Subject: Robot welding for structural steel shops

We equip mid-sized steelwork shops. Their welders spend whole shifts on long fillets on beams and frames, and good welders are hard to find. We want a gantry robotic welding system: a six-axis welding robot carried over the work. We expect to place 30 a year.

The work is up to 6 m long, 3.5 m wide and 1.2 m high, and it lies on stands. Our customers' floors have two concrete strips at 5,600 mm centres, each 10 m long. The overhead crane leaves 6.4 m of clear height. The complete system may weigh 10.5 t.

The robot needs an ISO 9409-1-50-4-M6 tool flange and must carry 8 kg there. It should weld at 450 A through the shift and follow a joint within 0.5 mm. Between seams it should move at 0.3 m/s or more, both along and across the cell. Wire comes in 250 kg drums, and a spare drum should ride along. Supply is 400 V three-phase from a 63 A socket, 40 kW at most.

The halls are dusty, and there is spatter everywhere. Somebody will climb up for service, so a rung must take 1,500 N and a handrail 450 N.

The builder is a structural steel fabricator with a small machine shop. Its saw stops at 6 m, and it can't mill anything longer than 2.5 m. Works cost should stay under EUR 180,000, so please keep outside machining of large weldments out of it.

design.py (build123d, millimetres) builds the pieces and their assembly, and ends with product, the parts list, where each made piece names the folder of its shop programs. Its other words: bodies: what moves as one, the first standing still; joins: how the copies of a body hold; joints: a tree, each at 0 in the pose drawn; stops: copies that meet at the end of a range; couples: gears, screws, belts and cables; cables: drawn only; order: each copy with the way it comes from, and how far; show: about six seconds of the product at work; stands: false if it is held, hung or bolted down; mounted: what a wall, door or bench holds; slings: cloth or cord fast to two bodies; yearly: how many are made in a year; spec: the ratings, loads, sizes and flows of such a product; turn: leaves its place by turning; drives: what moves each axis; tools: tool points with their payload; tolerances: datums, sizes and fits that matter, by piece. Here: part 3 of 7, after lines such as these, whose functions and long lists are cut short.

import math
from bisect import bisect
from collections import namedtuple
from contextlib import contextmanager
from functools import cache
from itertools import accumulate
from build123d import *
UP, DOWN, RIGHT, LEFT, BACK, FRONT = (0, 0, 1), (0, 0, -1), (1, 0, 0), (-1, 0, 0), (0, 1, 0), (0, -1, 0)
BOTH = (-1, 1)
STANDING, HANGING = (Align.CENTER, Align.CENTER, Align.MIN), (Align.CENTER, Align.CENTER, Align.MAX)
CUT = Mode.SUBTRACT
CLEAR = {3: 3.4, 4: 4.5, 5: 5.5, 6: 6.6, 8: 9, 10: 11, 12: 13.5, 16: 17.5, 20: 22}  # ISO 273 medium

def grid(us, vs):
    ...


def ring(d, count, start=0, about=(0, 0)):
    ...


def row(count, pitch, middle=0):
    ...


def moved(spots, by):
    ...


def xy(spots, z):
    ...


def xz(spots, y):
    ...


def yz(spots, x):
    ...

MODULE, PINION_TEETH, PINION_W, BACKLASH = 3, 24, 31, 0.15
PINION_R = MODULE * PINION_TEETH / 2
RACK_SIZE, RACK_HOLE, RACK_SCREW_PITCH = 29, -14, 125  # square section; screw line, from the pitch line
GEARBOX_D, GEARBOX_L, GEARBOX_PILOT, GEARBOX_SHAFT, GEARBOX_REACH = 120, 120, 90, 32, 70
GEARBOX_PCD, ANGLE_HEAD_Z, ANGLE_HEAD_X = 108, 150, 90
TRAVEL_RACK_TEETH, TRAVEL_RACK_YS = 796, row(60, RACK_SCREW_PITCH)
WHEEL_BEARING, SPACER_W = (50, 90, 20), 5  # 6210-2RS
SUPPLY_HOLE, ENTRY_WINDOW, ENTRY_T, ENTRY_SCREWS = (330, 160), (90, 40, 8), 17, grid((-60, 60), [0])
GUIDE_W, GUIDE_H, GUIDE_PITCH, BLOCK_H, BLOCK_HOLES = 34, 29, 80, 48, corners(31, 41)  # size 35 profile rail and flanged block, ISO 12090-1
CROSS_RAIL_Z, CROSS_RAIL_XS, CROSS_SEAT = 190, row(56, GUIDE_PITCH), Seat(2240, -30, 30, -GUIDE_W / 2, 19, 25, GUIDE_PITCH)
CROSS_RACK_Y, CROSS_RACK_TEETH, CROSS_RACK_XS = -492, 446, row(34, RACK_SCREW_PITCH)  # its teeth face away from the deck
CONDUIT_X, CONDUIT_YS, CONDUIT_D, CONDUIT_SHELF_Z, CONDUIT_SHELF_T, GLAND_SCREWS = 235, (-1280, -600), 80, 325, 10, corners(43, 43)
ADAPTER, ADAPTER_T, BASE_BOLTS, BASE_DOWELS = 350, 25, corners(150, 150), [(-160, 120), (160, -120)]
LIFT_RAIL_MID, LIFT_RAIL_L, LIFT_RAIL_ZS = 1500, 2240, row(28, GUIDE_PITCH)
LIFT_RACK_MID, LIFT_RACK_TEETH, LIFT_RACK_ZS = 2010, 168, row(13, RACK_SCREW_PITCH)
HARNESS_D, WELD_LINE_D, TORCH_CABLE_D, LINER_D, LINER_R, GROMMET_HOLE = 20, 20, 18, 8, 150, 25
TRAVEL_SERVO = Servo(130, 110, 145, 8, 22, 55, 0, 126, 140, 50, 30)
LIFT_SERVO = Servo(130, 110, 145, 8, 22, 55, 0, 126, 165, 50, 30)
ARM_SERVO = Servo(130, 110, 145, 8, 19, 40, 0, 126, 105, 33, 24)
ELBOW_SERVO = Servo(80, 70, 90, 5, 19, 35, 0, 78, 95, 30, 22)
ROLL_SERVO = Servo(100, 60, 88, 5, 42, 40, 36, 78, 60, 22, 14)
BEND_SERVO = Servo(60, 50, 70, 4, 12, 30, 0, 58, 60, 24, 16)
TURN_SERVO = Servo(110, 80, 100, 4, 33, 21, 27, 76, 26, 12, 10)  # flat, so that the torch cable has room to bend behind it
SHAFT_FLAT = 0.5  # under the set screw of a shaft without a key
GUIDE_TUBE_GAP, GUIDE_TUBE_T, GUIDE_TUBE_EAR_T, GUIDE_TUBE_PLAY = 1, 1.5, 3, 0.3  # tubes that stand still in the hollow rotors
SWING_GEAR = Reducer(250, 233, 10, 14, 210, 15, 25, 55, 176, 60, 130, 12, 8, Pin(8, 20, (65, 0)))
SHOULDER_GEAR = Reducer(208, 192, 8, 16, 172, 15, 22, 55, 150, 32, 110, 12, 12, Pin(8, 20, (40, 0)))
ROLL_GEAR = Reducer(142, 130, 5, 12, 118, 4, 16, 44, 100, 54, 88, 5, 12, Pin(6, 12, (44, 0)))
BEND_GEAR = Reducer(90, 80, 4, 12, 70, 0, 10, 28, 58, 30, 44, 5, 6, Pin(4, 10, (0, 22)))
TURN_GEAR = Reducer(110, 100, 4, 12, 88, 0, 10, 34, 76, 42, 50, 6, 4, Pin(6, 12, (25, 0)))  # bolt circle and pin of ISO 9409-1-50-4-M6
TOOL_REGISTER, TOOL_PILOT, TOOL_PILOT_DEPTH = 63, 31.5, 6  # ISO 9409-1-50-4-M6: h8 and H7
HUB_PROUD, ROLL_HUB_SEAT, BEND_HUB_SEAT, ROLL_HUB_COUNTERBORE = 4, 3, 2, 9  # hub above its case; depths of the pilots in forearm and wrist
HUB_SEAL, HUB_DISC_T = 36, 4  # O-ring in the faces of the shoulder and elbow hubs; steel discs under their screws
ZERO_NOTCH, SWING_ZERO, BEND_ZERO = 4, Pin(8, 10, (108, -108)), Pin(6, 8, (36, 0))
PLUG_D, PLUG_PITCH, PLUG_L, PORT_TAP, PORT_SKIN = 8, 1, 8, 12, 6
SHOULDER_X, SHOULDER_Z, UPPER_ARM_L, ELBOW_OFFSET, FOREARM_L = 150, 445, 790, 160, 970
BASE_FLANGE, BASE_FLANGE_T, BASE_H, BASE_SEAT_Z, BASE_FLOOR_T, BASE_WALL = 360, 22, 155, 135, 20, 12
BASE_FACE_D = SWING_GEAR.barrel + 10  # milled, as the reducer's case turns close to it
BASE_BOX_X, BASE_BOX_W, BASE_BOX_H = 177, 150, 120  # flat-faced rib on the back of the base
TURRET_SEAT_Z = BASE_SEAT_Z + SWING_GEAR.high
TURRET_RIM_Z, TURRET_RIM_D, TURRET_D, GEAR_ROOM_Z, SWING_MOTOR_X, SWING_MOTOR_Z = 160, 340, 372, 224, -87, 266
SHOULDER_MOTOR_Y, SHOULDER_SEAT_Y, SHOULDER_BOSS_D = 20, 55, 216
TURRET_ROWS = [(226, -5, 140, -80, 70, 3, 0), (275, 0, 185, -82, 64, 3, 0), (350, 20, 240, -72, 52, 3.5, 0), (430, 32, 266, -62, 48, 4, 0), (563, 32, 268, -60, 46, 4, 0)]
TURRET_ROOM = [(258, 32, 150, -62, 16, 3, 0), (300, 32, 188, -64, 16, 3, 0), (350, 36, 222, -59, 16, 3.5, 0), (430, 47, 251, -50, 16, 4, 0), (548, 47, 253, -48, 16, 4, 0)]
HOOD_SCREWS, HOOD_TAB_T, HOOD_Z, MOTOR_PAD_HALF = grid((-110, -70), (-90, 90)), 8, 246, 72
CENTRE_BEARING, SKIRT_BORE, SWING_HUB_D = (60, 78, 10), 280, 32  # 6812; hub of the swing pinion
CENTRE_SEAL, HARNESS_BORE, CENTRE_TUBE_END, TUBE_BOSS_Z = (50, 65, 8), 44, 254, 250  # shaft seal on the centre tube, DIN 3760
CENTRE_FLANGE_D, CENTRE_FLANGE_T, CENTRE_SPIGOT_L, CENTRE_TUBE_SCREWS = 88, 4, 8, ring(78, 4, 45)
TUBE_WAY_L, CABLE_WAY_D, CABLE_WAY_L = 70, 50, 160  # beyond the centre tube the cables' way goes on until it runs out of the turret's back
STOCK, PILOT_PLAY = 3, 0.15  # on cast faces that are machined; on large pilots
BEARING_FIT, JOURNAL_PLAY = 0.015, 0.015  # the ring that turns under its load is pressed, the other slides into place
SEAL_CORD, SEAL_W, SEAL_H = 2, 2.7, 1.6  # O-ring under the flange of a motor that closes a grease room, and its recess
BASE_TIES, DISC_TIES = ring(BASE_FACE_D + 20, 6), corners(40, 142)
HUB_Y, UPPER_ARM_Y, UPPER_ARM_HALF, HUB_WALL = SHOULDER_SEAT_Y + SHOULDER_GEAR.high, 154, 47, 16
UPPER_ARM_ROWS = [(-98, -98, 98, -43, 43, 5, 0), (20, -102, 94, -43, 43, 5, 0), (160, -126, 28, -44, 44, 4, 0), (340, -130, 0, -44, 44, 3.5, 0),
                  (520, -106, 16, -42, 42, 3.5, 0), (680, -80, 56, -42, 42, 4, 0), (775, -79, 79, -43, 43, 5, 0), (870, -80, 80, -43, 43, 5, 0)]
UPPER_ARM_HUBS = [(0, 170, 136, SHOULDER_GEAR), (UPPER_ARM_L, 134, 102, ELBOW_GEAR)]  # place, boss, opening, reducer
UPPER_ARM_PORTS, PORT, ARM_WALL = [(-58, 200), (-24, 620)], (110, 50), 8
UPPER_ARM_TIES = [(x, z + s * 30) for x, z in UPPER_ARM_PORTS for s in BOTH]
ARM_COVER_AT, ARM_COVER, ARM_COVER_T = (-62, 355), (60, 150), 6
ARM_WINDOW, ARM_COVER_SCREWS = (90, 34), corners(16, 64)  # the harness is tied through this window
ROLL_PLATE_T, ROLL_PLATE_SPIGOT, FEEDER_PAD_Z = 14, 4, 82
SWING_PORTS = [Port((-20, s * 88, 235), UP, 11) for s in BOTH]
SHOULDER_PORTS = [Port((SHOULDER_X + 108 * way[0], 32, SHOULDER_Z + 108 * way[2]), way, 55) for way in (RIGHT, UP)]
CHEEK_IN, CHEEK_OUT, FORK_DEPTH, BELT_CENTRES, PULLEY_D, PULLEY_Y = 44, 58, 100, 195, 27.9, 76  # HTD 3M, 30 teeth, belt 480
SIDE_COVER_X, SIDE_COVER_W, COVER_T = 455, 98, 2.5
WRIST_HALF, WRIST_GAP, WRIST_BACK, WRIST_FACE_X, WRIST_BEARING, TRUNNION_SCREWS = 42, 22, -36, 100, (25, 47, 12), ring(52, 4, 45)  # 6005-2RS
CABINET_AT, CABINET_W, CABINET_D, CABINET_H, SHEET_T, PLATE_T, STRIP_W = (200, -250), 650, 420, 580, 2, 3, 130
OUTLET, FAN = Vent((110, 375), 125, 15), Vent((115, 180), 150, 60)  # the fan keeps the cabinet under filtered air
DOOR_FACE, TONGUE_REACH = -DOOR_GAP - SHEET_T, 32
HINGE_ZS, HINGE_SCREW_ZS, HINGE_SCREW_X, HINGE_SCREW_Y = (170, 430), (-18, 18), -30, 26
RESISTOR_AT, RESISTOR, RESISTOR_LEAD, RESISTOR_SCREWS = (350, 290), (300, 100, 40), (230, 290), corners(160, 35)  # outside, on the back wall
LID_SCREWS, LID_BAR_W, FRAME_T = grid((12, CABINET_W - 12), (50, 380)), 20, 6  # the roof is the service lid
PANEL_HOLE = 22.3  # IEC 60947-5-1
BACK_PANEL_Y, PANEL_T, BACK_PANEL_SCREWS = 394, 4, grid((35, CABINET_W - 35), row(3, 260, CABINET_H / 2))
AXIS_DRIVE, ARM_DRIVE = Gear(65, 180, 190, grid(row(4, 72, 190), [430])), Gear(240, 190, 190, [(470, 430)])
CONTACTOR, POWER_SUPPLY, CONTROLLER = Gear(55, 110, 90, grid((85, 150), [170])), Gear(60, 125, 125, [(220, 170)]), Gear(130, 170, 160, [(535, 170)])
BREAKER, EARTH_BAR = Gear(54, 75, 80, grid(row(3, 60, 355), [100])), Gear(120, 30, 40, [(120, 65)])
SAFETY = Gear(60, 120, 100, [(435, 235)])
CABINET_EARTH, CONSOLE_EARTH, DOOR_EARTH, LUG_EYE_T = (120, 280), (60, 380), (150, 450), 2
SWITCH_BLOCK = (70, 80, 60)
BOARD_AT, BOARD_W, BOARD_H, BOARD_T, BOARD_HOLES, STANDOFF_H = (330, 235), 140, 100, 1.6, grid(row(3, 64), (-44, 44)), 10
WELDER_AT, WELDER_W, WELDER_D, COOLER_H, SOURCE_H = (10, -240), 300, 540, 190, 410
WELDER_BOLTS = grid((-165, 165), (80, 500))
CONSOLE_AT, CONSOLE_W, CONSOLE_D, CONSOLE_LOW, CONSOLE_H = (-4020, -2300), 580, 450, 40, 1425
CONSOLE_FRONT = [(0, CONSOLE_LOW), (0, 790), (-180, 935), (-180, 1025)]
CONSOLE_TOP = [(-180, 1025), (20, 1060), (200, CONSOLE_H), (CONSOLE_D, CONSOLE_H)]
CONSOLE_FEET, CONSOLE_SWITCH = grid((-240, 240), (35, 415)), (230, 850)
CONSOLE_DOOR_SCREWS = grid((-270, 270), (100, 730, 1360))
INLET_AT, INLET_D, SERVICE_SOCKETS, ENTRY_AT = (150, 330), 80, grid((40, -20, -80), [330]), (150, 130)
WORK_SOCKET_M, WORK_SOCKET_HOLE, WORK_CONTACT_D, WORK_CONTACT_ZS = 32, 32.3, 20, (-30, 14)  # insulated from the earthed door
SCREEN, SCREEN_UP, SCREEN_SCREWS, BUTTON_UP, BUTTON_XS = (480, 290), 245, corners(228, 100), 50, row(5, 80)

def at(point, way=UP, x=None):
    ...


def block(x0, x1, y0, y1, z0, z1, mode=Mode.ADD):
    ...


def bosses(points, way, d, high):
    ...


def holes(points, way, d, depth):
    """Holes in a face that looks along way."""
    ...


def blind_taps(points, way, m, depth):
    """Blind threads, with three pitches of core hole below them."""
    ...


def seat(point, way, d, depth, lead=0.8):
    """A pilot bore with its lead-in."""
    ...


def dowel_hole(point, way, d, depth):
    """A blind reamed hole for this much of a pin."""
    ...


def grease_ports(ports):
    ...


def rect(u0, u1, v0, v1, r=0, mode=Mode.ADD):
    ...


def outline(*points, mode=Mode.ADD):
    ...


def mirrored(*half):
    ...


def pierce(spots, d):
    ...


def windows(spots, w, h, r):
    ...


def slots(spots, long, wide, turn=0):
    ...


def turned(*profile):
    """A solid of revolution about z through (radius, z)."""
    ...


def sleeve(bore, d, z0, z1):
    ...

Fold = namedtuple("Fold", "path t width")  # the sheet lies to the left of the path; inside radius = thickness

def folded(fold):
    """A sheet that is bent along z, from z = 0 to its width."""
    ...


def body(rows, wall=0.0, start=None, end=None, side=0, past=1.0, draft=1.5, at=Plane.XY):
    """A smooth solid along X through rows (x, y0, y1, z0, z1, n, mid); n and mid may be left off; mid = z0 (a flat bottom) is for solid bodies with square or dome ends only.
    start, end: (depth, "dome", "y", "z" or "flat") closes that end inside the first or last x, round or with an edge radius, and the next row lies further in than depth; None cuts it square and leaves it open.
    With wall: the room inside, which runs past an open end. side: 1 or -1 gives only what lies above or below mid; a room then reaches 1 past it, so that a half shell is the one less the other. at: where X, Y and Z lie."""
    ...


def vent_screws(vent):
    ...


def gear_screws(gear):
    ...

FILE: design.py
BOARD_SPOTS = [(BOARD_AT[0] + u, BOARD_AT[1] + v) for u, v in BOARD_HOLES]
GEAR_SCREWS = [spot for gear in (AXIS_DRIVE, ARM_DRIVE, CONTACTOR, POWER_SUPPLY, CONTROLLER, SAFETY, BREAKER, EARTH_BAR) for spot in gear_screws(gear)]


def make_back_panel():
    with BuildPart() as p:
        with BuildSketch():
            rect(25, CABINET_W - 25, 15, CABINET_H - 15, 4)
            pierce(BACK_PANEL_SCREWS, 5)
            pierce(GEAR_SCREWS, 4)
            pierce(BOARD_SPOTS, 3)
            pierce([RESISTOR_LEAD], GROMMET_HOLE)
        extrude(amount=PANEL_T)
    return p.part


def switchgear(gear, sockets):
    """A unit on its mounting plate, with a row of plug sockets along the upper and lower edges of its face."""
    with BuildPart() as p:
        Box(gear.w, gear.h, gear.d - 12, align=STANDING)
        chamfer(p.edges().group_by(Axis.Z)[-1], 3)
        Box(gear.w, gear.h + 32, PLATE_T, align=STANDING)
        with Locations(*xy(grid(row(sockets, gear.w / sockets), (20 - gear.h / 2, gear.h / 2 - 20)), gear.d - 12)):
            Box(gear.w / sockets - 10, 24, 12, align=STANDING)
        holes(xy(grid([0], row(2, gear.h + 16)), PLATE_T), UP, CLEAR[4], PLATE_T)
    return p.part


def make_axis_amplifier():
    return switchgear(AXIS_DRIVE, 1)


def make_arm_amplifier():
    return switchgear(ARM_DRIVE, 3)


def make_contactor():
    return switchgear(CONTACTOR, 1)


def make_power_supply():
    return switchgear(POWER_SUPPLY, 1)


def make_motion_controller():
    return switchgear(CONTROLLER, 3)


def make_safety_controller():
    return switchgear(SAFETY, 1)


def make_welder_breaker():
    return switchgear(BREAKER, 1)


def make_drive_breaker():
    return switchgear(BREAKER, 1)


def make_control_breaker():
    return switchgear(BREAKER, 1)


def make_earth_bar():
    return switchgear(EARTH_BAR, 4)


def make_earth_lug():
    with BuildPart() as p:
        with BuildSketch():
            rect(-7, 14, -7, 7, 3)
            pierce([(0, 0)], 6.4)
        extrude(amount=LUG_EYE_T)
        bosses([(10, 0, 5)], RIGHT, 9, 18)
    return p.part


def make_stop_board():
    with BuildPart() as p:
        with BuildSketch():
            Rectangle(BOARD_W, BOARD_H)
            pierce(BOARD_HOLES, 3.2)
        extrude(amount=BOARD_T)
    return p.part


def make_board_standoff():
    with BuildPart() as p:
        with BuildSketch():
            RegularPolygon(2.75, 6, major_radius=False)
        extrude(amount=STANDOFF_H)
        bosses([(0, 0, 0)], DOWN, 3, 6)
        holes([(0, 0, STANDOFF_H)], UP, 3, 7)
    return p.part


def louvre(vent):
    with BuildPart() as p:
        with BuildSketch():
            RectangleRounded(vent.size, vent.size, 6)
            pierce(vent_screws(vent), CLEAR[4])
        extrude(amount=6)
        bosses([(0, 0, 0)], DOWN, vent.size - 22, vent.deep)
        with Locations(*xy(grid([0], row((vent.size - 30) // 13, 13)), 6)):
            Box(vent.size - 33, 7, 4, align=HANGING, mode=CUT)
    return p.part


def make_filter_fan():
    return louvre(FAN)


def make_outlet_filter():
    return louvre(OUTLET)


def make_door_hinge():
    with BuildPart() as p:
        with BuildSketch():
            rect(HINGE_SCREW_X - 10, 2, DOOR_FACE - 2, DOOR_FACE)
            rect(0, 2, DOOR_FACE - 2, HINGE_SCREW_Y + 10)
            with Locations((3, DOOR_FACE - 3)):
                Circle(4)
        extrude(amount=30, both=True)
        holes(xz(grid([HINGE_SCREW_X], HINGE_SCREW_ZS), DOOR_FACE - 2), FRONT, CLEAR[4], 2)
        holes(yz(grid([HINGE_SCREW_Y], HINGE_SCREW_ZS), 2), RIGHT, CLEAR[4], 2)
    return p.part


def panel_device(*head):  # clip-on contact blocks are drawn within the barrel
    """A device for the 22 mm panel hole: threaded barrel, contact block, and its head through (radius, z)."""
    return turned((0, -45), (9.5, -45), (9.5, -14), (11, -14), (11, 0), *head)


def make_push_button():
    return panel_device((15, 0), (15, 8), (12, 10), (12, 13), (0, 14))


def make_stop_button():
    return panel_device((15, 0), (15, 12), (10, 12), (10, 20), (20, 20), (20, 28), (14, 33), (0, 35))


def make_main_switch():
    with BuildPart() as p:
        add(panel_device((36, 0), (36, 8), (30, 14), (0, 14)))
        block(-7, 7, -32, 32, 14, 36)
    return p.part


def make_supply_switch():
    with BuildPart() as p:
        add(panel_device((48, 0), (48, 5), (42, 9), (0, 9)))
        block(-6, 6, -30, 30, 9, 24)
    return p.part


def make_main_switch_block():
    with BuildPart() as p:
        Box(*SWITCH_BLOCK, align=STANDING)
        chamfer(p.edges().group_by(Axis.Z)[-1], 3)
        holes([(0, 0, 0)], DOWN, 22, 44)
    return p.part


def make_supply_switch_block():
    return make_main_switch_block()


def make_door_tongue():
    """Cranked, so that it bears on the back of the door frame; a quarter turn brings it inside the opening."""
    tip = DOOR_FACE - SHEET_T
    with BuildPart() as p:
        with BuildSketch(Plane.XZ):
            outline((10, -45), (10, -48), (-TONGUE_REACH, -48), (-TONGUE_REACH, tip), (3 - TONGUE_REACH, tip), (3 - TONGUE_REACH, -45))
        extrude(amount=10, both=True)
        fillet(p.edges().filter_by(Axis.X).group_by(Axis.Z)[-1], 8)
        holes([(0, 0, -45)], UP, CLEAR[6], 3)
    return p.part


def make_door_handle():
    with BuildPart() as p:
        add(panel_device((15, 0), (15, 18), (0, 18)))
        with BuildSketch(Plane.XY.offset(18)):
            rect(-12, 12, -100, 25, 10)
        extrude(amount=12)
        holes([(0, 0, -45)], DOWN, 6, 12)
    return p.part


def make_status_display():
    with BuildPart() as p:
        add(panel_device((15, 0), (15, 2), (0, 2)))
        with BuildSketch():
            RectangleRounded(80, 80, 5)
        extrude(amount=14)
        block(-30, 30, -28, 28, 13, 14, CUT)
    return p.part


def make_work_lead_socket():  # IEC 60974-12
    r, (back, front) = WORK_CONTACT_D / 2, WORK_CONTACT_ZS
    return turned((0, -45), (6, -45), (6, back), (r, back), (r, front), (6.5, front), (6.5, -9), (0, -9))


def make_work_socket_body():
    r, barrel, (back, front) = WORK_CONTACT_D / 2, WORK_SOCKET_M / 2, WORK_CONTACT_ZS
    return turned((r, back), (barrel - 2, back), (barrel - 2, -14), (barrel, -14), (barrel, 0), (22, 0), (22, 18), (r - 1, 18), (r - 1, front), (r, front))


def make_work_socket_nut():
    return nut(WORK_SOCKET_M, 41, 7)


def make_gas_coupling():  # ISO 7289
    return panel_device((15, 0), (15, 6), (10, 6), (10, 32), (4, 32), (4, 8), (0, 8))


def make_guard_socket():
    return panel_device((14, 0), (14, 4), (10, 4), (10, 18), (7, 18), (7, 6), (0, 6))


def make_panel_nut():
    return nut(22, 28, 6)


def make_water_cooler():
    with BuildPart() as p:
        block(-WELDER_W / 2, WELDER_W / 2, 0, WELDER_D, 0, COOLER_H)
        for y in sorted({y for _, y in WELDER_BOLTS}):
            block(-WELDER_W / 2 - 28, WELDER_W / 2 + 28, y - 20, y + 20, 0, PLATE_T)
        holes(xy(WELDER_BOLTS, PLATE_T), UP, CLEAR[8], PLATE_T)
    return p.part


def make_welding_source():
    top = COOLER_H + SOURCE_H
    with BuildPart() as p:
        block(-WELDER_W / 2, WELDER_W / 2, 0, WELDER_D, COOLER_H, top)
        fillet(p.edges().filter_by(Axis.Y).group_by(Axis.Z)[-1], 30)
        with BuildSketch(Plane.XZ.offset(-40), Plane.XZ.offset(10 - WELDER_D)):
            outline(*mirrored((120, top), (95, top + 80)))
            outline(*mirrored((95, top), (78, top + 55)), mode=CUT)
        extrude(amount=30)
        with Locations(*xz(grid([0], row(8, 24, 380)), 0)):
            Box(210, 12, 10, mode=CUT)
    return p.part


def make_welder_bezel():
    top = COOLER_H + SOURCE_H
    with BuildPart() as p:
        with BuildSketch(Plane.XZ):
            rect(-WELDER_W / 2, WELDER_W / 2, 5, top, 30)
            rect(-125, 125, 160, 490, 15, CUT)
        extrude(amount=25)
        bosses(xz([(-70, 545), (70, 545), (-60, 110)], -25), FRONT, 44, 16)
    return p.part


def make_welder_socket_strip():
    with BuildPart() as p:
        block(-120, 120, -18, 0, 205, 265)
        bosses(xz(grid((-70, 70), [235]), -18), FRONT, 36, 10)
    return p.part


CONSOLE_IN = CONSOLE_W - 2 * SHEET_T
CONSOLE_APRON = Fold([(CONSOLE_FRONT[-1][0], CONSOLE_FRONT[-1][1] - 2.1), *CONSOLE_FRONT[-2::-1]], SHEET_T, CONSOLE_IN)
CONSOLE_DESK = Fold(CONSOLE_TOP[::-1], SHEET_T, CONSOLE_IN)
SLOPE = (Vector(CONSOLE_TOP[2]) - Vector(CONSOLE_TOP[1])).normalized()
SLOPE_FACE = Plane((*CONSOLE_TOP[1], CONSOLE_IN / 2), UP, (-SLOPE.Y, SLOPE.X, 0))


def make_console_side():
    with BuildPart() as p:
        with BuildSketch() as s:
            outline(*CONSOLE_FRONT, *CONSOLE_TOP[1:], (CONSOLE_D, CONSOLE_LOW))
            fillet(s.vertices(), 3)
        extrude(amount=SHEET_T)
    return p.part


def make_console_switch_side():
    with BuildPart() as p:
        add(make_console_side())
        holes(xy([CONSOLE_SWITCH], SHEET_T), UP, PANEL_HOLE, SHEET_T)
    return p.part


def make_console_apron():
    return folded(CONSOLE_APRON)


def make_console_desk():
    with BuildPart() as p:
        add(folded(CONSOLE_DESK))
        with BuildSketch(SLOPE_FACE):
            with Locations((0, SCREEN_UP)):
                RectangleRounded(SCREEN[0] - 48, SCREEN[1] - 38, 4)
                with Locations(*SCREEN_SCREWS):
                    Circle(CLEAR[4] / 2)
            with Locations(*grid(BUTTON_XS, [BUTTON_UP])):
                Circle(PANEL_HOLE / 2)
        extrude(amount=-SHEET_T, mode=CUT)
    return p.part


def make_console_floor():
    with BuildPart() as p:
        with BuildSketch():
            rect(-CONSOLE_IN / 2, CONSOLE_IN / 2, SHEET_T, CONSOLE_D - FRAME_T)
            pierce(CONSOLE_FEET, 10)
            pierce([CONSOLE_EARTH], 6)
        extrude(amount=FRAME_T)
    return p.part

def make_console_back():
    with BuildPart() as p:
        with BuildSketch():
            rect(-CONSOLE_IN / 2, CONSOLE_IN / 2, CONSOLE_LOW, CONSOLE_H - SHEET_T)
            rect(-250, 250, 80, 1380, 20, CUT)
            pierce(CONSOLE_DOOR_SCREWS, 6)
        extrude(amount=FRAME_T)
    return p.part


def make_console_door():
    with BuildPart() as p:
        with BuildSketch():
            rect(-283, 283, 60, 1400, 8)
            pierce(CONSOLE_DOOR_SCREWS, CLEAR[6])
            windows([ENTRY_AT], *ENTRY_WINDOW)
            pierce(moved(ENTRY_SCREWS, ENTRY_AT) + [DOOR_EARTH], CLEAR[6])
            pierce([INLET_AT], INLET_D)
            pierce(SERVICE_SOCKETS[:1], WORK_SOCKET_HOLE)
            pierce(SERVICE_SOCKETS[1:], PANEL_HOLE)
            pierce([(INLET_AT[0] + u, INLET_AT[1] + v) for u, v in GLAND_SCREWS], CLEAR[6])
            slots(grid([0], row(6, 25, 1200)), 300, 8)
        extrude(amount=SHEET_T)
    return p.part


def make_mains_inlet():  # IEC 60309, 63 A, five poles
    with BuildPart() as p:
        with BuildSketch():
            RectangleRounded(106, 106, 10)
        extrude(amount=12)
        bosses([(0, 0, 0)], UP, INLET_D + 8, 75)
        bosses([(0, 0, 0)], DOWN, INLET_D - 2, 30)
        holes([(0, 0, 75)], UP, 70, 60)
        bosses(xy(ring(36, 5), 15), UP, 8, 50)
        holes(xy(GLAND_SCREWS, 12), UP, 6, 12)
    return p.part


def make_console_foot():
    return turned((0, 0), (28, 0), (28, 8), (12, 18), (5, 18), (5, CONSOLE_LOW + 25), (0, CONSOLE_LOW + 25))


def make_panel_computer():
    with BuildPart() as p:
        with BuildSketch():
            RectangleRounded(*SCREEN, 8)
        extrude(amount=10)
        Box(SCREEN[0] - 52, SCREEN[1] - 42, 50, align=HANGING)
        block(-140, 140, -80, 80, 8, 10, CUT)
        holes(xy(SCREEN_SCREWS, 0), DOWN, 4, 8)
    return p.part


def make_screen_glass():
    with BuildPart() as p:
        block(-140, 140, -80, 80, 8, 10)
    return p.part


# ---------------------------------------------------------------- standard parts, guides and drives

KEY_SIZE = {3: 2.5, 4: 3, 5: 4, 6: 5, 8: 6, 10: 8, 12: 10, 16: 14}


def socket(z, across, depth):
    with BuildSketch(Plane.XY.offset(z)) as s:
        RegularPolygon(across / 2, 6, major_radius=False)
    extrude(s.sketch, amount=-depth, mode=CUT)


def cap_screw(m, length):  # ISO 4762
    with BuildPart() as p:
        bosses([(0, 0, 0)], UP, {3: 5.5, 4: 7, 5: 8.5, 6: 10, 8: 13, 10: 16, 12: 18, 16: 24}[m], m)
        bosses([(0, 0, 0)], DOWN, m, length)
        socket(m, KEY_SIZE[m], 0.55 * m)
    return p.part


def button_screw(m, length):  # ISO 7380
    r, high = {3: 2.85, 4: 3.8, 6: 5.25}[m], 0.55 * m
    with BuildPart() as p:
        add(turned((0, -length), (m / 2, -length), (m / 2, 0), (r, 0), (r, 0.2 * high), (0.8 * r, 0.65 * high), (0.45 * r, high), (0, high)))
        socket(high, 0.65 * m, 0.6 * high)
    return p.part


def hex_bolt(m, length):  # ISO 4017
    across, high = {10: (16, 6.4), 16: (24, 10), 20: (30, 12.5)}[m]
    with BuildPart() as p:
        with BuildSketch():
            RegularPolygon(across / 2, 6, major_radius=False)
        extrude(amount=high)
        bosses([(0, 0, 0)], DOWN, m, length)
    return p.part


def set_screw(m, length):  # ISO 4026
    with BuildPart() as p:
        add(turned((0, -length), (0.38 * m, -length), (m / 2, 0.12 * m - length), (m / 2, 0), (0, 0)))
        socket(0, m / 2, 0.39 * m)
    return p.part


def dowel(d, length):  # ISO 2338
    return turned((0, 0), (0.4 * d, 0), (d / 2, d / 10), (d / 2, length - d / 10), (0.4 * d, length), (0, length))


def make_grease_plug():  # DIN 906
    with BuildPart() as p:
        bosses([(0, 0, 0)], DOWN, PLUG_D, PLUG_L)
        chamfer(p.edges().filter_by(GeomType.CIRCLE), 0.6)
        socket(0, 4, 4)
    return p.part


def nut(m, across, high):
    with BuildPart() as p:
        with BuildSketch():
            RegularPolygon(across / 2, 6, major_radius=False)
            pierce([(0, 0)], m)
        extrude(amount=high)
    return p.part


def make_roller_nut():
    return nut(20, 30, 18)


def lock_nut(m, across, high, collar):  # ISO 10511
    with BuildPart() as p:
        add(nut(m, across, high))
        add(sleeve(m, 0.9 * across, high, high + collar))
    return p.part


def make_lock_nut_m4():
    return lock_nut(4, 7, 3.2, 1.8)


def make_lock_nut_m6():
    return lock_nut(6, 10, 5.2, 1.8)


def make_foot_nut():
    return nut(10, 16, 8.4)


def bearing_ring(size, outer):
    bore, d, wide = size
    parting = bore + 0.32 * (d - bore)
    return sleeve(parting + 0.04, d, 0, wide) if outer else sleeve(bore, parting, 0, wide)


def make_wheel_bearing_inner():
    return bearing_ring(WHEEL_BEARING, False)


def make_wheel_bearing_outer():
    return bearing_ring(WHEEL_BEARING, True)


def make_wrist_bearing_inner():
    return bearing_ring(WRIST_BEARING, False)


def make_wrist_bearing_outer():
    return bearing_ring(WRIST_BEARING, True)


def centre_balls(play):  # drawn as a rib on the inner ring
    bore, d, wide = CENTRE_BEARING
    return sleeve(bore + 1, (bore + d) / 2 + 2 * play, 0.3 * wide - play, 0.7 * wide + play)


def make_centre_bearing_inner():
    with BuildPart() as p:
        add([bearing_ring(CENTRE_BEARING, False), centre_balls(0)])
    return p.part


def make_centre_bearing_outer():
    with BuildPart() as p:
        add(bearing_ring(CENTRE_BEARING, True))
        add(centre_balls(0.02), mode=CUT)
    return p.part


def guide_section(play=0):
    w, waist = GUIDE_W / 2 + play, 12.5 + play
    return mirrored((w, 0), (w, 10 + play), (waist, 14 + play), (waist, 18 - play), (w, 22 - play), (w, GUIDE_H + play))


def guide_rail(length, screw_xs):
    with BuildPart() as p:
        with BuildSketch(Plane.YZ):
            outline(*guide_section())
        extrude(amount=length / 2, both=True)
        holes(xy(grid(screw_xs, [0]), GUIDE_H), UP, CLEAR[8], GUIDE_H)
        holes(xy(grid(screw_xs, [0]), GUIDE_H), UP, 14, 12)
    return p.part


def make_cross_rail():
    return guide_rail(2 * CROSS_SEAT.length, CROSS_RAIL_XS)


def make_lift_rail():
    return guide_rail(LIFT_RAIL_L, LIFT_RAIL_ZS)


def make_cross_block():
    with BuildPart() as p:
        block(-56, 56, -34, 34, 7.5, BLOCK_H - 2)
        block(-40, 40, -50, 50, BLOCK_H - 18, BLOCK_H)
        with BuildSketch(Plane.YZ):
            outline(*guide_section(0.03))
        extrude(amount=60, both=True, mode=CUT)
        holes(xy(BLOCK_HOLES, BLOCK_H), UP, 10, 18)
    return p.part


def make_lift_block():
    return make_cross_block()


def rack(teeth, screw_ys):
    """Along y, with its pitch line at x = 0 and a gap at y = 0."""
    step, lean = math.pi * MODULE, math.tan(math.radians(20))
    flank = [(-1.25 * MODULE, -1), (MODULE, -1), (MODULE, 1), (-1.25 * MODULE, 1)]
    tips = [(x, y + s * (step / 4 - x * lean)) for y in row(teeth, step) for x, s in flank]
    back, end = MODULE - RACK_SIZE, teeth * step / 2
    with BuildPart() as p:
        extrude(Face(Wire.make_polygon([(back, -end), (-1.25 * MODULE, -end), *tips, (-1.25 * MODULE, end), (back, end)])), RACK_SIZE, UP, clean=False)
        with Locations(*grid([RACK_HOLE], screw_ys)):
            add(turned((0, 0), (CLEAR[8] / 2, 0), (CLEAR[8] / 2, RACK_SIZE - 8), (7, RACK_SIZE - 8), (7, RACK_SIZE), (0, RACK_SIZE)), mode=CUT)
    return p.part


def make_travel_rack():
    return rack(TRAVEL_RACK_TEETH, TRAVEL_RACK_YS)


def make_cross_rack():
    return rack(CROSS_RACK_TEETH, CROSS_RACK_XS)


def make_lift_rack():
    return rack(LIFT_RACK_TEETH, LIFT_RACK_ZS)


@cache
def make_pinion():
    base, root = PINION_R * math.cos(math.radians(20)), PINION_R - 1.25 * MODULE
    involute = lambda r: math.tan(math.acos(base / r)) - math.acos(base / r)
    half = lambda r: (math.pi * MODULE / 2 - BACKLASH) / (2 * PINION_R) + involute(PINION_R) - involute(max(r, base))
    polar = lambda r, tooth, s: (r * math.cos(a := 2 * math.pi * tooth / PINION_TEETH + s * half(r)), r * math.sin(a))
    radii = (base, PINION_R, PINION_R + MODULE)
    with BuildPart() as p:
        with BuildSketch():
            with BuildLine():
                for k in range(PINION_TEETH):
                    for s in BOTH:
                        ThreePointArc(*[polar(r, k, s) for r in radii])
                    Line(polar(radii[2], k, -1), polar(radii[2], k, 1))
                    Polyline(polar(base, k, 1), polar(root, k, 1), polar(root, k + 1, -1), polar(base, k + 1, -1))
            make_face()
            pierce([(0, 0)], GEARBOX_SHAFT - 0.05)  # shrunk on, with a key against overload
            rect(0, GEARBOX_SHAFT / 2 + 3.3, -5, 5, mode=CUT)
        extrude(amount=PINION_W)
    return p.part


def servo_screws(servo, about=(0, 0)):
    return ring(servo.pcd, 4, 45, about)


TURN_FLANGE_TAPS = ring(TURN_GEAR.pcd, 4, 15) + ring(TURN_GEAR.pcd, 4, 75)  # the reducer's other four screws go on into the wrist housing


def servo_flange_t(servo):
    return 12 if servo.body > 100 else 6


ANGLE_HEAD = at((ANGLE_HEAD_X, 0, ANGLE_HEAD_Z), RIGHT)


def gearbox_case(angled):
    motor_face = ANGLE_HEAD if angled else Pos(0, 0, GEARBOX_L)
    with BuildPart() as p:
        bosses([(0, 0, 0)], UP, GEARBOX_D, GEARBOX_L - 30)
        bosses([(0, 0, 0)], DOWN, GEARBOX_PILOT - 0.04, 8)
        if angled:
            with Locations((0, 0, ANGLE_HEAD_Z)):
                Box(GEARBOX_D, GEARBOX_D, GEARBOX_D)
            holes([(0, 0, 10)], DOWN, 32, ANGLE_HEAD_Z + 8)
        with Locations(motor_face):
            Box(130, 130, 30, align=HANGING)
            holes([(0, 0, 0)], UP, TRAVEL_SERVO.pilot, 6)
            holes([(0, 0, 0)], UP, 38, 76)
            holes(xy(servo_screws(TRAVEL_SERVO), 0), UP, 8, 18)
        holes([(0, 0, 10)], UP, 40.06, 18)
        holes(xy(ring(GEARBOX_PCD, 4, 45), 0), DOWN, 8, 18)
        holes([(0, 0, 45.05)], UP, 84.06, 35.1)
    return p.part


def gearbox_output(angled):
    with BuildPart() as p:
        r, end = GEARBOX_SHAFT / 2, -GEARBOX_REACH
        add(turned((0, end), (r - 1, end), (r, end + 1), (r, end + PINION_W), (20, end + PINION_W), (20, 10), (42, 10), (42, 45), (0, 45)))
        block(0, r + 3, -5, 5, end + 3, end + PINION_W - 3)  # key 10 x 8, DIN 6885
        if angled:
            bosses([(0, 0, 45)], UP, 30, ANGLE_HEAD_Z - 30)
        else:
            holes([(0, 0, 45)], UP, 35, 21)
    return p.part


def input_gear(servo, d, length, depth):
    """The reducer's first gear: keyed on the motor's shaft and held by a set screw."""
    with BuildPart() as p:
        bosses([(0, 0, 0)], UP, d, length)
        chamfer(p.edges().filter_by(GeomType.CIRCLE), 0.8)
        holes([(0, 0, 0)], DOWN, servo.shaft, depth)
        block(0, servo.shaft / 2 + 2.8, -3, 3, 0, depth, CUT)
        holes([(-d / 2, 0, 8)], LEFT, 5, d / 2)
    return p.part


def make_gearbox_case():
    return gearbox_case(False)


def make_gearbox_output():
    return gearbox_output(False)


def make_gearbox_sun():
    return input_gear(TRAVEL_SERVO, 34, 80, 40)


def make_lift_gearbox_case():
    return gearbox_case(True)


def make_lift_gearbox_output():
    return gearbox_output(True)


def make_lift_gearbox_input():
    return input_gear(LIFT_SERVO, 34, 59, 40)


def servo_section(servo):
    Circle(pilot(servo.body) / 2) if servo.bore else RegularPolygon(servo.body / 2, 8, major_radius=False, rotation=22.5)


def servo_stator(servo):
    """Flange at z = 0, body above it, shaft toward -z."""
    with BuildPart() as p:
        with BuildSketch():
            Circle(servo.flange / 2) if servo.bore else RectangleRounded(servo.flange, servo.flange, servo.flange / 10)
            pierce(servo_screws(servo), CLEAR[servo.screw])
        extrude(amount=servo_flange_t(servo))
        with BuildSketch():
            servo_section(servo)
        extrude(amount=servo.stator)
        bosses([(0, 0, 0)], DOWN, pilot(servo.pilot), 5 if servo.body > 100 else 3)
        holes([(0, 0, servo.stator)], UP, 0.6 * servo.body + 1, servo.stator - 12)
        holes([(0, 0, 12)], UP, servo.shaft + 0.06, 17)
        if servo is TURN_SERVO:
            holes(xy(TURN_FLANGE_TAPS, 0), DOWN, servo.screw, servo_flange_t(servo))
    return p.part


def servo_rotor(servo):
    r, magnets, bore, back = servo.shaft / 2, 0.3 * servo.body, servo.bore / 2, servo.stator + servo.brake + servo.encoder / 2
    with BuildPart() as p:
        add(turned((bore, -servo.reach), (r - 0.5, -servo.reach), (r, 0.5 - servo.reach), (r, 12.05), (magnets, 12.05),
                   (magnets, servo.stator - 0.05), (r, servo.stator - 0.05), (r, back), (bore, back)))
        if servo.shaft > 12 and not servo.bore:
            block(0, r + 2.5, -3, 3, 1 - servo.reach, -8)  # key 6 x 6, DIN 6885
        else:
            block(-r, r, r - SHAFT_FLAT, r, -servo.reach, -8, CUT)
    return p.part


def servo_brake(servo):
    with BuildPart() as p:
        with BuildSketch(Plane.XY.offset(servo.stator)):
            servo_section(servo)
            pierce([(0, 0)], servo.shaft + 0.06)
        extrude(amount=servo.brake)
    return p.part


def servo_encoder(servo):
    """The encoder's cap, which also carries the socket of the single cable."""
    z, r, shaft, bore = servo.stator + servo.brake, 0.46 * servo.body, servo.shaft / 2 + 0.5, servo.bore / 2
    top = z + servo.encoder
    with BuildPart() as p:
        add(turned((shaft, z), (r, z), (r, top - 4), (r - 4, top), (bore, top), (bore, top - 3), (shaft, top - 3)))
        holes([servo_socket(servo)], UP, 8 if servo.bore else min(0.16 * servo.body, 16), 6)
        if servo.bore:
            holes(xy(guide_tube_screws(servo), top), UP, 3, 7)
    return p.part


def servo_length(servo):
    return servo.stator + servo.brake + servo.encoder


def servo_socket(servo):
    return (servo.bore / 2 + 9 if servo.bore else 0.3 * servo.body, 0, servo_length(servo))


def guide_tube_screws(servo):
    return grid([0], row(2, servo.bore + 14))


def guide_tube(servo, reach):
    """Keeps the cables off a hollow rotor: its bell mouth is screwed to the encoder's cap, and the reducer's hub steadies its far end."""
    r, top = servo.bore / 2 - GUIDE_TUBE_GAP, servo_length(servo)
    bore, mouth = r - GUIDE_TUBE_T, servo.bore / 2 + 4
    with BuildPart() as p:
        with BuildSketch(Plane.XY.offset(top)):
            SlotOverall(servo.bore + 23, 9, rotation=90)
            Circle(mouth - 1, mode=CUT)
        extrude(amount=GUIDE_TUBE_EAR_T)
        with BuildSketch(Plane.XZ) as s:
            outline((bore + 0.4, -reach), (r - 0.4, -reach), (r, 1 - reach), (r, top), (mouth, top), (mouth, top + 6), (bore, top + 6), (bore, 1 - reach))
            fillet(s.vertices().group_by(Axis.Y)[-1].sort_by(Axis.X)[0], 5)
        revolve(axis=Axis.Z)
        holes(xy(guide_tube_screws(servo), top), DOWN, CLEAR[3], GUIDE_TUBE_EAR_T)
    return p.part


def make_roll_guide_tube():
    return guide_tube(ROLL_SERVO, ROLL_PLATE_SPIGOT + ROLL_PLATE_T + ROLL_GEAR.high + 3)


def make_turn_guide_tube():
    return guide_tube(TURN_SERVO, TURN_GEAR.high - TOOL_PILOT_DEPTH + 1)


def pilot(d):
    """A spigot for this bore, which is bored up to 100 and circle-milled above."""
    return d - (PILOT_PLAY if d > 100 else 0.04)


def case_screws(gear, about=(0, 0)):
    return ring(gear.pcd, gear.count, 0 if gear is ROLL_GEAR else 180 / gear.count, about)


def hub_screws(gear, about=(0, 0)):
    return ring(gear.hub_pcd, gear.hub_count, 0 if gear is BEND_GEAR else 180 / gear.hub_count, about)


def reducer_case(gear):
    """The ring gear with the outer races of the main bearing; the back of its flange lies at z = 0."""
    hub, barrel, low, top, mid = pilot(gear.hub) / 2 + 0.05, pilot(gear.barrel) / 2, -gear.spigot, gear.high - HUB_PROUD, gear.high / 2
    groove = [(barrel, -9), (barrel - 2.4, -9), (barrel - 2.4, -5), (barrel, -5)] if gear.spigot > 10 else []
    spigot = [(barrel - 0.5, low), (barrel, low + 0.5), *groove, (barrel, 0)] if gear.spigot else []
    with BuildPart() as p:
        add(turned((hub, low), *spigot, (gear.d / 2, 0), (gear.d / 2, gear.flange), (barrel, gear.flange), (barrel, top), (hub, top),
                   (hub, mid + 4.03), (hub + 3, mid + 4.03), (hub + 3, mid - 4.03), (hub, mid - 4.03)))
        if gear is TURN_GEAR:
            seat((0, 0, 0), DOWN, TURN_SERVO.pilot, 3.5, 0.5)
        if gear not in (SWING_GEAR, BEND_GEAR):
            block(barrel - 4, barrel, -ZERO_NOTCH / 2, ZERO_NOTCH / 2, top - 4, top, CUT)
        holes(xy(case_screws(gear), gear.flange), UP, CLEAR[gear.screw], gear.flange)
    return p.part


def reducer_hub(gear):
    """The output flange with the inner races."""
    r, bore, mid, top, low = pilot(gear.hub) / 2, gear.bore / 2, gear.high / 2, gear.high, 4 if gear is TURN_GEAR else -gear.spigot
    face = pilot(TOOL_REGISTER) / 2 if gear is TURN_GEAR else r
    register = [(r, top - HUB_PROUD), (face, top - HUB_PROUD)] if gear is TURN_GEAR else []
    steady = 2 * (GUIDE_TUBE_GAP - GUIDE_TUBE_PLAY)
    with BuildPart() as p:
        add(turned((bore, low), (r, low), (r, mid - 4), (r + 3, mid - 4), (r + 3, mid + 4), (r, mid + 4), *register, (face, top - 0.5), (face - 0.5, top), (bore, top)))
        holes([(*gear.pin.at, top)], UP, gear.pin.d, gear.pin.length / 2)
        if gear in (BEND_GEAR, ROLL_GEAR):
            holes(xy(hub_screws(gear), top), UP, CLEAR[gear.hub_screw], top - low)
        else:
            holes(xy(hub_screws(gear), top), UP, gear.hub_screw, 2 * gear.hub_screw)
        if gear is BEND_GEAR:
            holes([(0, 0, mid + 3.05)], UP, gear.bore + 4.06, 6.1)
        elif gear is ROLL_GEAR:
            holes(xy(hub_screws(gear), low), DOWN, 9.5, ROLL_HUB_COUNTERBORE)
            add(sleeve(ROLL_SERVO.bore - steady, gear.bore, top - 5, top))
        elif gear is TURN_GEAR:
            add(sleeve(TURN_SERVO.bore - steady, gear.bore, TURN_SERVO.reach + 1, top))
            seat((0, 0, top), UP, TOOL_PILOT, TOOL_PILOT_DEPTH, 0.5)
            block(r - 4, r, -ZERO_NOTCH / 2, ZERO_NOTCH / 2, top - HUB_PROUD - 4, top, CUT)
        elif gear is SWING_GEAR:
            holes([(0, 0, top)], UP, gear.bore + 2 * SEAL_W, SEAL_H)
            holes(xy(CENTRE_TUBE_SCREWS, top), UP, 4, 10)
        else:
            add(sleeve(HUB_SEAL, HUB_SEAL + 2 * SEAL_W, top - SEAL_H, top), mode=CUT)
    return p.part


def o_ring(gear):
    with BuildPart() as p:
        Torus(gear.barrel / 2 - 1, 1.5)
    return p.part


def face_seal(bore):
    with BuildPart() as p:
        Torus((bore + SEAL_CORD) / 2, SEAL_CORD / 2)
    return p.part


def make_arm_motor_seal():
    return face_seal(ARM_SERVO.pilot)


def make_elbow_motor_seal():
    return face_seal(ELBOW_SERVO.pilot)


def make_hub_seal():
    return face_seal(HUB_SEAL)


def make_centre_tube_seal():
    return face_seal(SWING_GEAR.bore)


def make_centre_shaft_seal():
    """Its open side, at z = 0, faces the grease."""
    lip, r, wide = CENTRE_SEAL[0] / 2, CENTRE_SEAL[1] / 2 + 0.1, CENTRE_SEAL[2]
    return turned((r - 2, 0), (r, 0), (r, wide - 1), (r - 0.5, wide), (lip + 1.5, wide), (lip + 1.5, 5), (lip, 2), (lip + 1.5, 0.5), (lip + 3, 0.5), (lip + 3, wide - 2), (r - 2, wide - 2))


def make_swing_centre_tube():
    """Stands with the base: it keeps the cables off the centre gear and shuts the grease room."""
    r, bore, spigot, flange, end = CENTRE_SEAL[0] / 2, HARNESS_BORE / 2, pilot(SWING_GEAR.bore) / 2, CENTRE_FLANGE_D / 2, CENTRE_TUBE_END - BASE_SEAT_Z
    back = -CENTRE_FLANGE_T
    with BuildPart() as p:
        add(turned((bore + 3, back), (flange, back), (flange, 0), (spigot, 0), (spigot, CENTRE_SPIGOT_L - 1), (spigot - 1, CENTRE_SPIGOT_L), (r, CENTRE_SPIGOT_L),
                   (r, end - 3), (r - 1, end), (bore + 1, end), (bore, end - 3), (bore, back + 6)))
        holes(xy(CENTRE_TUBE_SCREWS, 0), UP, CLEAR[4], CENTRE_FLANGE_T)
    return p.part


def make_swing_input_gear():
    """Key and set screw are in the hub; the 20 teeth of module 1.5 are cut in solid steel beyond the shaft's end."""
    with BuildPart() as p:
        add(input_gear(ARM_SERVO, SWING_HUB_D, 23, 20))
        bosses([(0, 0, 23)], UP, 30, 17)
    return p.part


def make_shoulder_input_gear():
    return input_gear(ARM_SERVO, 30, 62, 20)


def make_elbow_input_gear():
    return input_gear(ELBOW_SERVO, 30, 52, 18)


def make_swing_centre_gear():
    r, journal, shoulder = -SWING_MOTOR_X - 15.1, (CENTRE_BEARING[0] + BEARING_FIT) / 2, GEAR_ROOM_Z - TURRET_SEAT_Z - SWING_GEAR.spigot - 0.05
    end, bore = shoulder + CENTRE_BEARING[2], CENTRE_SEAL[0] / 2 + GUIDE_TUBE_GAP
    return turned((bore, 0), (journal + 2, 0), (journal + 2, 1), (r, 1), (r, 17), (journal + 2, 17), (journal + 2, shoulder), (journal, shoulder), (journal, end - 0.5), (journal - 0.5, end), (bore, end))


def wave_screws(r):
    """Two set screws, a quarter turn apart: their places at this radius, and the ways they look."""
    return [((r * way[0], r * way[1], 10), way) for way in (LEFT, BACK)]


def wave_generator(servo, gear, z0, z1, m):
    with BuildPart() as p:
        add(sleeve(servo.shaft, gear.bore - 1, z0, z1))
        for point, way in wave_screws((gear.bore - 1) / 2):
            holes([point], way, m, 8)
    return p.part


def make_roll_wave_generator():
    return wave_generator(ROLL_SERVO, ROLL_GEAR, -14, 20, 5)


def make_turn_wave_generator():
    return wave_generator(TURN_SERVO, TURN_GEAR, 0, 16, 4)


def make_bend_wave_generator():
    r, mid, shaft, end = BEND_GEAR.bore / 2 - 0.03, BEND_GEAR.high / 2, BEND_SERVO.shaft / 2, -20
    with BuildPart() as p:
        add(turned((0, end), (shaft, end), (shaft, 2), (r, 2), (r, mid - 3), (r + 2, mid - 3), (r + 2, mid + 3), (r, mid + 3), (r, 22), (0, 22)))
        block(-shaft, shaft, -shaft, SHAFT_FLAT - shaft, end, 0, CUT)
    return p.part


def make_pulley():  # the teeth are left off
    r, bore = PULLEY_D / 2, BEND_SERVO.shaft / 2
    with BuildPart() as p:
        add(turned((bore, -7), (11, -7), (11, 0), (r + 2.5, 0), (r + 2.5, 1), (r, 1), (r, 11), (r + 2.5, 11), (r + 2.5, 12), (bore, 12)))
        holes([(-11, 0, -3.5)], LEFT, 4, 11)
    return p.part


def make_wrist_belt():
    with BuildPart() as p:
        with BuildSketch(Plane.XY.offset(1.5)):
            SlotCenterToCenter(BELT_CENTRES, PULLEY_D + 2.6)
            SlotCenterToCenter(BELT_CENTRES, PULLEY_D, mode=CUT)
        extrude(amount=9)
    return p.part


# ---------------------------------------------------------------- arm

ALONG_Z = Plane((0, 0, 0), UP, BACK)  # rows (z, x0, x1, y0, y1) of a casting that is parted at y = 0
ALONG_X = Plane((0, 0, 0), RIGHT, BACK)
DRAFT = math.tan(math.radians(2))


def cast_boss(spot, y, d):
    """A boss from the parting to its face at y, with draft."""
    with Locations(at((spot[0], 0, spot[1]), BACK if y > 0 else FRONT)):
        Cone(d / 2 + abs(y) * DRAFT, d / 2, abs(y), align=STANDING)


def cast_pad(x0, x1, z0, z1, half):
    """A pad that straddles the parting, with draft to both sides."""
    with BuildPart() as p:
        for y, grow in ((-half, 0), (0, half * DRAFT), (half, 0)):
            with BuildSketch(Plane.XZ.offset(y)):
                rect(x0 - grow, x1 + grow, z0 - grow, z1 + grow, 3 + grow)
        loft(ruled=True)
    return p.part


def rounded_loft(*levels):
    """A body through rounded squares (z, width, radius)."""
    with BuildPart() as p:
        for z, wide, r in levels:
            with BuildSketch(Plane.XY.offset(z)):
                RectangleRounded(wide, wide, r)
        loft(ruled=True)
    return p.part


def arm_base_skin(stock=0):
    with BuildPart() as p:
        add(rounded_loft((-stock, BASE_FLANGE + 2 * stock * DRAFT, 30), (BASE_FLANGE_T + 2, BASE_FLANGE - 2 * (BASE_FLANGE_T + 2) * DRAFT, 30)))
        add(rounded_loft((BASE_FLANGE_T, 346, 128), (BASE_H - 8, 324, 120), (BASE_H, 310, 113)))
        with BuildSketch(Plane.XY.offset(BASE_FLANGE_T)):
            rect(-BASE_BOX_X, -100, -BASE_BOX_W / 2, BASE_BOX_W / 2, 12)
        extrude(amount=BASE_BOX_H, taper=2)
        with Locations((0, 0, BASE_SEAT_Z + 3)):
            Cone(130, 136, BASE_H - BASE_SEAT_Z - 3, align=STANDING, mode=CUT)
            if stock:
                Cone(BASE_FACE_D / 2, BASE_FACE_D / 2 - stock, stock, align=STANDING)
    return p.part


def arm_base_core(reach=1):
    floor, wall = BASE_SEAT_Z - BASE_FLOOR_T - 2, 2 * BASE_WALL
    return rounded_loft((-reach, 346 - wall + 2 * reach * DRAFT, 116), (0, 346 - wall, 116), (BASE_FLANGE_T, 344 - wall, 116), (floor - 10, 330 - wall, 110), (floor, 310 - wall, 100))


def make_arm_base():
    floor = BASE_SEAT_Z - BASE_FLOOR_T
    with BuildPart() as p:
        add(arm_base_skin())
        add(arm_base_core(), mode=CUT)
        seat((0, 0, BASE_SEAT_Z + 3), UP, SWING_GEAR.hub, 3)
        holes(xy(hub_screws(SWING_GEAR), floor), UP, 22, 3)
        holes([(0, 0, BASE_SEAT_Z)], UP, CENTRE_FLANGE_D + 4, BASE_FLOOR_T + 3)
        dowel_hole((*SWING_GEAR.pin.at, BASE_SEAT_Z), UP, SWING_GEAR.pin.d, SWING_GEAR.pin.length / 2)
        dowel_hole((*SWING_ZERO.at, BASE_H), UP, SWING_ZERO.d, SWING_ZERO.length)
        holes(xy(hub_screws(SWING_GEAR), BASE_SEAT_Z), UP, CLEAR[12], BASE_FLOOR_T)
        holes(xy(BASE_BOLTS, 0), DOWN, CLEAR[16], BASE_FLANGE_T)
        holes(xy(BASE_BOLTS, BASE_FLANGE_T), DOWN, 28, 3)
        holes(xy(BASE_DOWELS, 0), DOWN, 10, 16)
        holes(xy(BASE_DOWELS, 0), DOWN, 9.7, 17)
        holes(xy(BASE_TIES, BASE_H), UP, CLEAR[6], BASE_H)
    return p.part


def turret_skin(stock=0):
    rim, disc, low = TURRET_RIM_D / 2, TURRET_D / 2, TURRET_RIM_Z - 2 * stock
    with BuildPart() as p:
        add(turned((0, low), (rim - 4, low), (rim - 4, TURRET_RIM_Z + 1), (rim, 188), (disc, 192), (disc, 208), (rim - 8, 216), (rim - 18, 232), (46, 239), (43, TUBE_BOSS_Z), (0, TUBE_BOSS_Z + 3)))
        if stock:
            with BuildSketch(Plane.YZ):
                outline((0, low + 0.5), (rim, low + 3.5), (rim, low - 5), (-rim, low - 5), (-rim, low + 3.5))
            extrude(amount=rim, both=True, mode=CUT)
        add(cast_pad(-156, -20, 222, SWING_MOTOR_Z + 3, MOTOR_PAD_HALF))
        add(cast_pad(-122, -54, 212, HOOD_Z + 2.5, 106))
        if not stock:
            block(-170, -12, -115, 115, SWING_MOTOR_Z, SWING_MOTOR_Z + 20, CUT)
            for s in BOTH:
                block(-140, -40, s * (MOTOR_PAD_HALF + 2), s * 115, HOOD_Z, HOOD_Z + 20, CUT)
        add(body(TURRET_ROWS, end=(118, "z"), draft=2, at=ALONG_Z))
        cast_boss((SHOULDER_X, SHOULDER_Z), SHOULDER_SEAT_Y + stock, SHOULDER_BOSS_D - 2 * stock * DRAFT)
    return p.part


def motor_pocket(spot, y, wide, reach):
    with BuildPart() as p:
        with BuildSketch(Plane.XZ.offset(-y)):
            with Locations(spot):
                RectangleRounded(wide, wide, 16)
        extrude(amount=reach)
    return p.part


def turret_core():
    with BuildPart() as p:
        add(body(TURRET_ROOM, end=(103, "z"), at=ALONG_Z))
        add(motor_pocket((SHOULDER_X, SHOULDER_Z), SHOULDER_MOTOR_Y - STOCK, ARM_SERVO.flange + 12, 150))
    return p.part


def gear_room_core():
    skirt, room = SKIRT_BORE / 2 - STOCK, SWING_GEAR.barrel / 2 - STOCK
    return turned((0, TURRET_RIM_Z - 70), (skirt, TURRET_RIM_Z - 60), (skirt, TURRET_SEAT_Z - STOCK), (room, TURRET_SEAT_Z - STOCK), (room, GEAR_ROOM_Z - STOCK), (0, GEAR_ROOM_Z - STOCK))


def make_turret():
    shoulder, motor = (SHOULDER_X, SHOULDER_Z), (SWING_MOTOR_X, 0)
    with BuildPart() as p:
        add(turret_skin())
        add(turret_core(), mode=CUT)
        holes([(0, 0, TURRET_SEAT_Z)], UP, SKIRT_BORE, 40)
        seat((0, 0, TURRET_SEAT_Z), DOWN, SWING_GEAR.barrel, GEAR_ROOM_Z - TURRET_SEAT_Z)
        blind_taps(xy(case_screws(SWING_GEAR), TURRET_SEAT_Z), DOWN, 10, 18)
        holes([(0, 0, GEAR_ROOM_Z)], DOWN, CENTRE_SEAL[0] + 2 * GUIDE_TUBE_GAP, TUBE_WAY_L)
        holes([(0, 0, GEAR_ROOM_Z)], DOWN, CABLE_WAY_D, CABLE_WAY_L)
        seat((0, 0, GEAR_ROOM_Z + CENTRE_BEARING[2]), DOWN, CENTRE_SEAL[1], CENTRE_SEAL[2] + 1, 1)
        seat((0, 0, GEAR_ROOM_Z), DOWN, CENTRE_BEARING[1], CENTRE_BEARING[2], 0.5)
        add(motor_pocket(shoulder, SHOULDER_MOTOR_Y, ARM_SERVO.flange + 10, STOCK), mode=CUT)
        holes(xy([motor], SWING_MOTOR_Z), UP, ARM_SERVO.pilot, 6)
        holes(xy([motor], SWING_MOTOR_Z), UP, ARM_SERVO.pilot + 2 * SEAL_W, SEAL_H)
        holes(xy([motor], GEAR_ROOM_Z), DOWN, SWING_HUB_D + 3, SWING_MOTOR_Z - GEAR_ROOM_Z)
        blind_taps(xy(servo_screws(ARM_SERVO, motor), SWING_MOTOR_Z), UP, 8, 11)
        blind_taps(xy(HOOD_SCREWS, HOOD_Z), UP, 4, 9)
        seat((SHOULDER_X, SHOULDER_SEAT_Y, SHOULDER_Z), BACK, SHOULDER_GEAR.barrel, SHOULDER_GEAR.spigot + 1)
        blind_taps(xz(case_screws(SHOULDER_GEAR, shoulder), SHOULDER_SEAT_Y), BACK, 8, 16)
        holes(xz([shoulder], SHOULDER_MOTOR_Y), FRONT, ARM_SERVO.pilot, 20)
        holes(xz([shoulder], SHOULDER_MOTOR_Y), FRONT, ARM_SERVO.pilot + 2 * SEAL_W, SEAL_H)
        blind_taps(xz(servo_screws(ARM_SERVO, shoulder), SHOULDER_MOTOR_Y), FRONT, 8, 11)
        holes(xy(DISC_TIES, HOOD_Z), UP, CLEAR[6], 100)
        holes(xy([SWING_ZERO.at], HOOD_Z), UP, SWING_ZERO.d, 100)
        grease_ports(SWING_PORTS + SHOULDER_PORTS)
    return p.part


def make_turret_hood():
    """Guards the root of the swing motor."""
    with BuildPart() as p:
        for inset, mode in ((0, Mode.ADD), (PLATE_T, CUT)):
            with BuildSketch():
                rect(-226 + inset, -30, -80 + inset, 80 - inset, 40 - inset)
            with BuildSketch(Plane.XY.offset(60 - inset)):
                rect(-214 + inset, -30, -76 + inset, 76 - inset, 36 - inset)
            loft(mode=mode)
        block(-72, 0, -90, 90, 0, 60, CUT)
        block(SWING_MOTOR_X - 67, 0, -67, 67, 0, 60, CUT)
        for s in BOTH:
            block(HOOD_SCREWS[0][0] - 10, HOOD_SCREWS[-1][0] + 8, s * 78, s * 98, 0, HOOD_TAB_T)
        holes(xy(HOOD_SCREWS, HOOD_TAB_T), UP, CLEAR[4], HOOD_TAB_T)
    return p.part


UPPER_ARM_ENDS = dict(start=(98, "z"), end=(80, "z"), draft=2, at=ALONG_Z)

def upper_arm_skin(stock=0):
    with BuildPart() as p:
        add(body(UPPER_ARM_ROWS, **UPPER_ARM_ENDS))
        for z, boss, _, _ in UPPER_ARM_HUBS:
            for s in BOTH:
                cast_boss((0, z), s * (UPPER_ARM_HALF + stock), boss - 2 * stock * DRAFT)
        with BuildSketch(Plane.XZ.offset(UPPER_ARM_HALF + stock)):
            with Locations(ARM_COVER_AT):
                RectangleRounded(*(size - 2 * stock * DRAFT for size in ARM_COVER), 10 - stock * DRAFT)
        extrude(amount=-20 - stock, taper=-2)
    return p.part


HUB_SEAT, HUB_FLOOR = HUB_Y - UPPER_ARM_Y, HUB_Y - UPPER_ARM_Y + HUB_WALL


def upper_arm_core():
    with BuildPart() as p:
        add(body(UPPER_ARM_ROWS, ARM_WALL, **UPPER_ARM_ENDS))
        for z, boss, opening, _ in UPPER_ARM_HUBS:
            holes([(0, HUB_FLOOR + STOCK, z)], BACK, boss - 8, 30)
            holes([(0, 27, z)], FRONT, boss - 4, 30)
            bosses([(0, HUB_FLOOR + STOCK, z)], BACK, opening, 120)
        with BuildSketch(Plane.XZ):
            with Locations(*UPPER_ARM_PORTS):
                SlotOverall(*PORT, rotation=90)
            with Locations(ARM_COVER_AT):
                SlotOverall(*ARM_WINDOW, rotation=90)
        extrude(amount=80)
    return p.part


def hub_cap_screws(boss, opening, z=0):
    return ring((boss + opening) / 2, 4, 45, (0, z))


def make_upper_arm():
    with BuildPart() as p:
        add(upper_arm_skin())
        add(upper_arm_core(), mode=CUT)
        for z, boss, opening, gear in UPPER_ARM_HUBS:
            seat((0, -UPPER_ARM_HALF, z), FRONT, gear.hub, HUB_SEAT + UPPER_ARM_HALF)
            holes([(0, HUB_FLOOR, z)], FRONT, opening - 2, STOCK)
            holes(xz(hub_screws(gear, (0, z)), HUB_SEAT), FRONT, CLEAR[gear.hub_screw], HUB_WALL)
            holes(xz(moved([gear.pin.at], (0, z)), HUB_SEAT), FRONT, gear.pin.d, HUB_WALL)
            block(0, boss / 2 + 1, -UPPER_ARM_HALF, HUB_SEAT, z - ZERO_NOTCH / 2, z + ZERO_NOTCH / 2, CUT)
            blind_taps(xz(hub_cap_screws(boss, opening, z), UPPER_ARM_HALF), BACK, 4, 10)
        blind_taps(xz(moved(ARM_COVER_SCREWS, ARM_COVER_AT), -UPPER_ARM_HALF), FRONT, 4, 7)
        holes(xz(UPPER_ARM_TIES, UPPER_ARM_HALF), BACK, CLEAR[6], UPPER_ARM_HALF)
    return p.part


def hub_disc(opening, gear):
    """Spreads the hub screws' load over the aluminium, and shuts the dowel in."""
    with BuildPart() as p:
        with BuildSketch():
            Circle(opening / 2 - 1.5)
            pierce(hub_screws(gear), CLEAR[gear.hub_screw])
            pierce([(0, 0)], 2 * gear.pin.at[0] - gear.pin.d)
        extrude(amount=HUB_DISC_T)
    return p.part


def make_shoulder_hub_disc():
    return hub_disc(*UPPER_ARM_HUBS[0][2:])


def make_elbow_hub_disc():
    return hub_disc(*UPPER_ARM_HUBS[1][2:])


def make_upper_arm_cover():
    with BuildPart() as p:
        with BuildSketch():
            RectangleRounded(*ARM_COVER, 10)
        extrude(amount=ARM_COVER_T)
        fillet(p.edges().group_by(Axis.Z)[-1], 4)
        with BuildSketch():
            SlotOverall(*ARM_WINDOW, rotation=90)
        extrude(amount=ARM_COVER_T - COVER_T, mode=CUT)
        holes(xy(ARM_COVER_SCREWS, ARM_COVER_T), UP, CLEAR[4], ARM_COVER_T)
    return p.part


def make_port_grommet():
    with BuildPart() as p:
        for grow, high in ((8, 3), (1.6, -ARM_WALL - 4)):
            with BuildSketch():
                SlotOverall(PORT[0] + grow, PORT[1] + grow, rotation=90)
                slots([(0, 0)], PORT[0] - 4, PORT[1] - 4, 90)
            extrude(amount=high)
    return p.part


def hub_cap(boss, opening):
    r, inner = boss / 2, opening / 2
    with BuildPart() as p:
        add(turned((0, 7), (inner - 16, 7), (inner - 4, 0), (inner - 4, -3), (inner - 1.5, -3), (inner - 1, 0), (r, 0), (r, 3), (r - 1, 4), (inner - 2, 4), (inner - 15, 10), (0, 10)))
        holes(xy(hub_cap_screws(boss, opening), 4), UP, CLEAR[4], 4)
    return p.part


def make_shoulder_cap():
    return hub_cap(*UPPER_ARM_HUBS[0][1:3])


def make_elbow_cap():
    return hub_cap(*UPPER_ARM_HUBS[1][1:3])
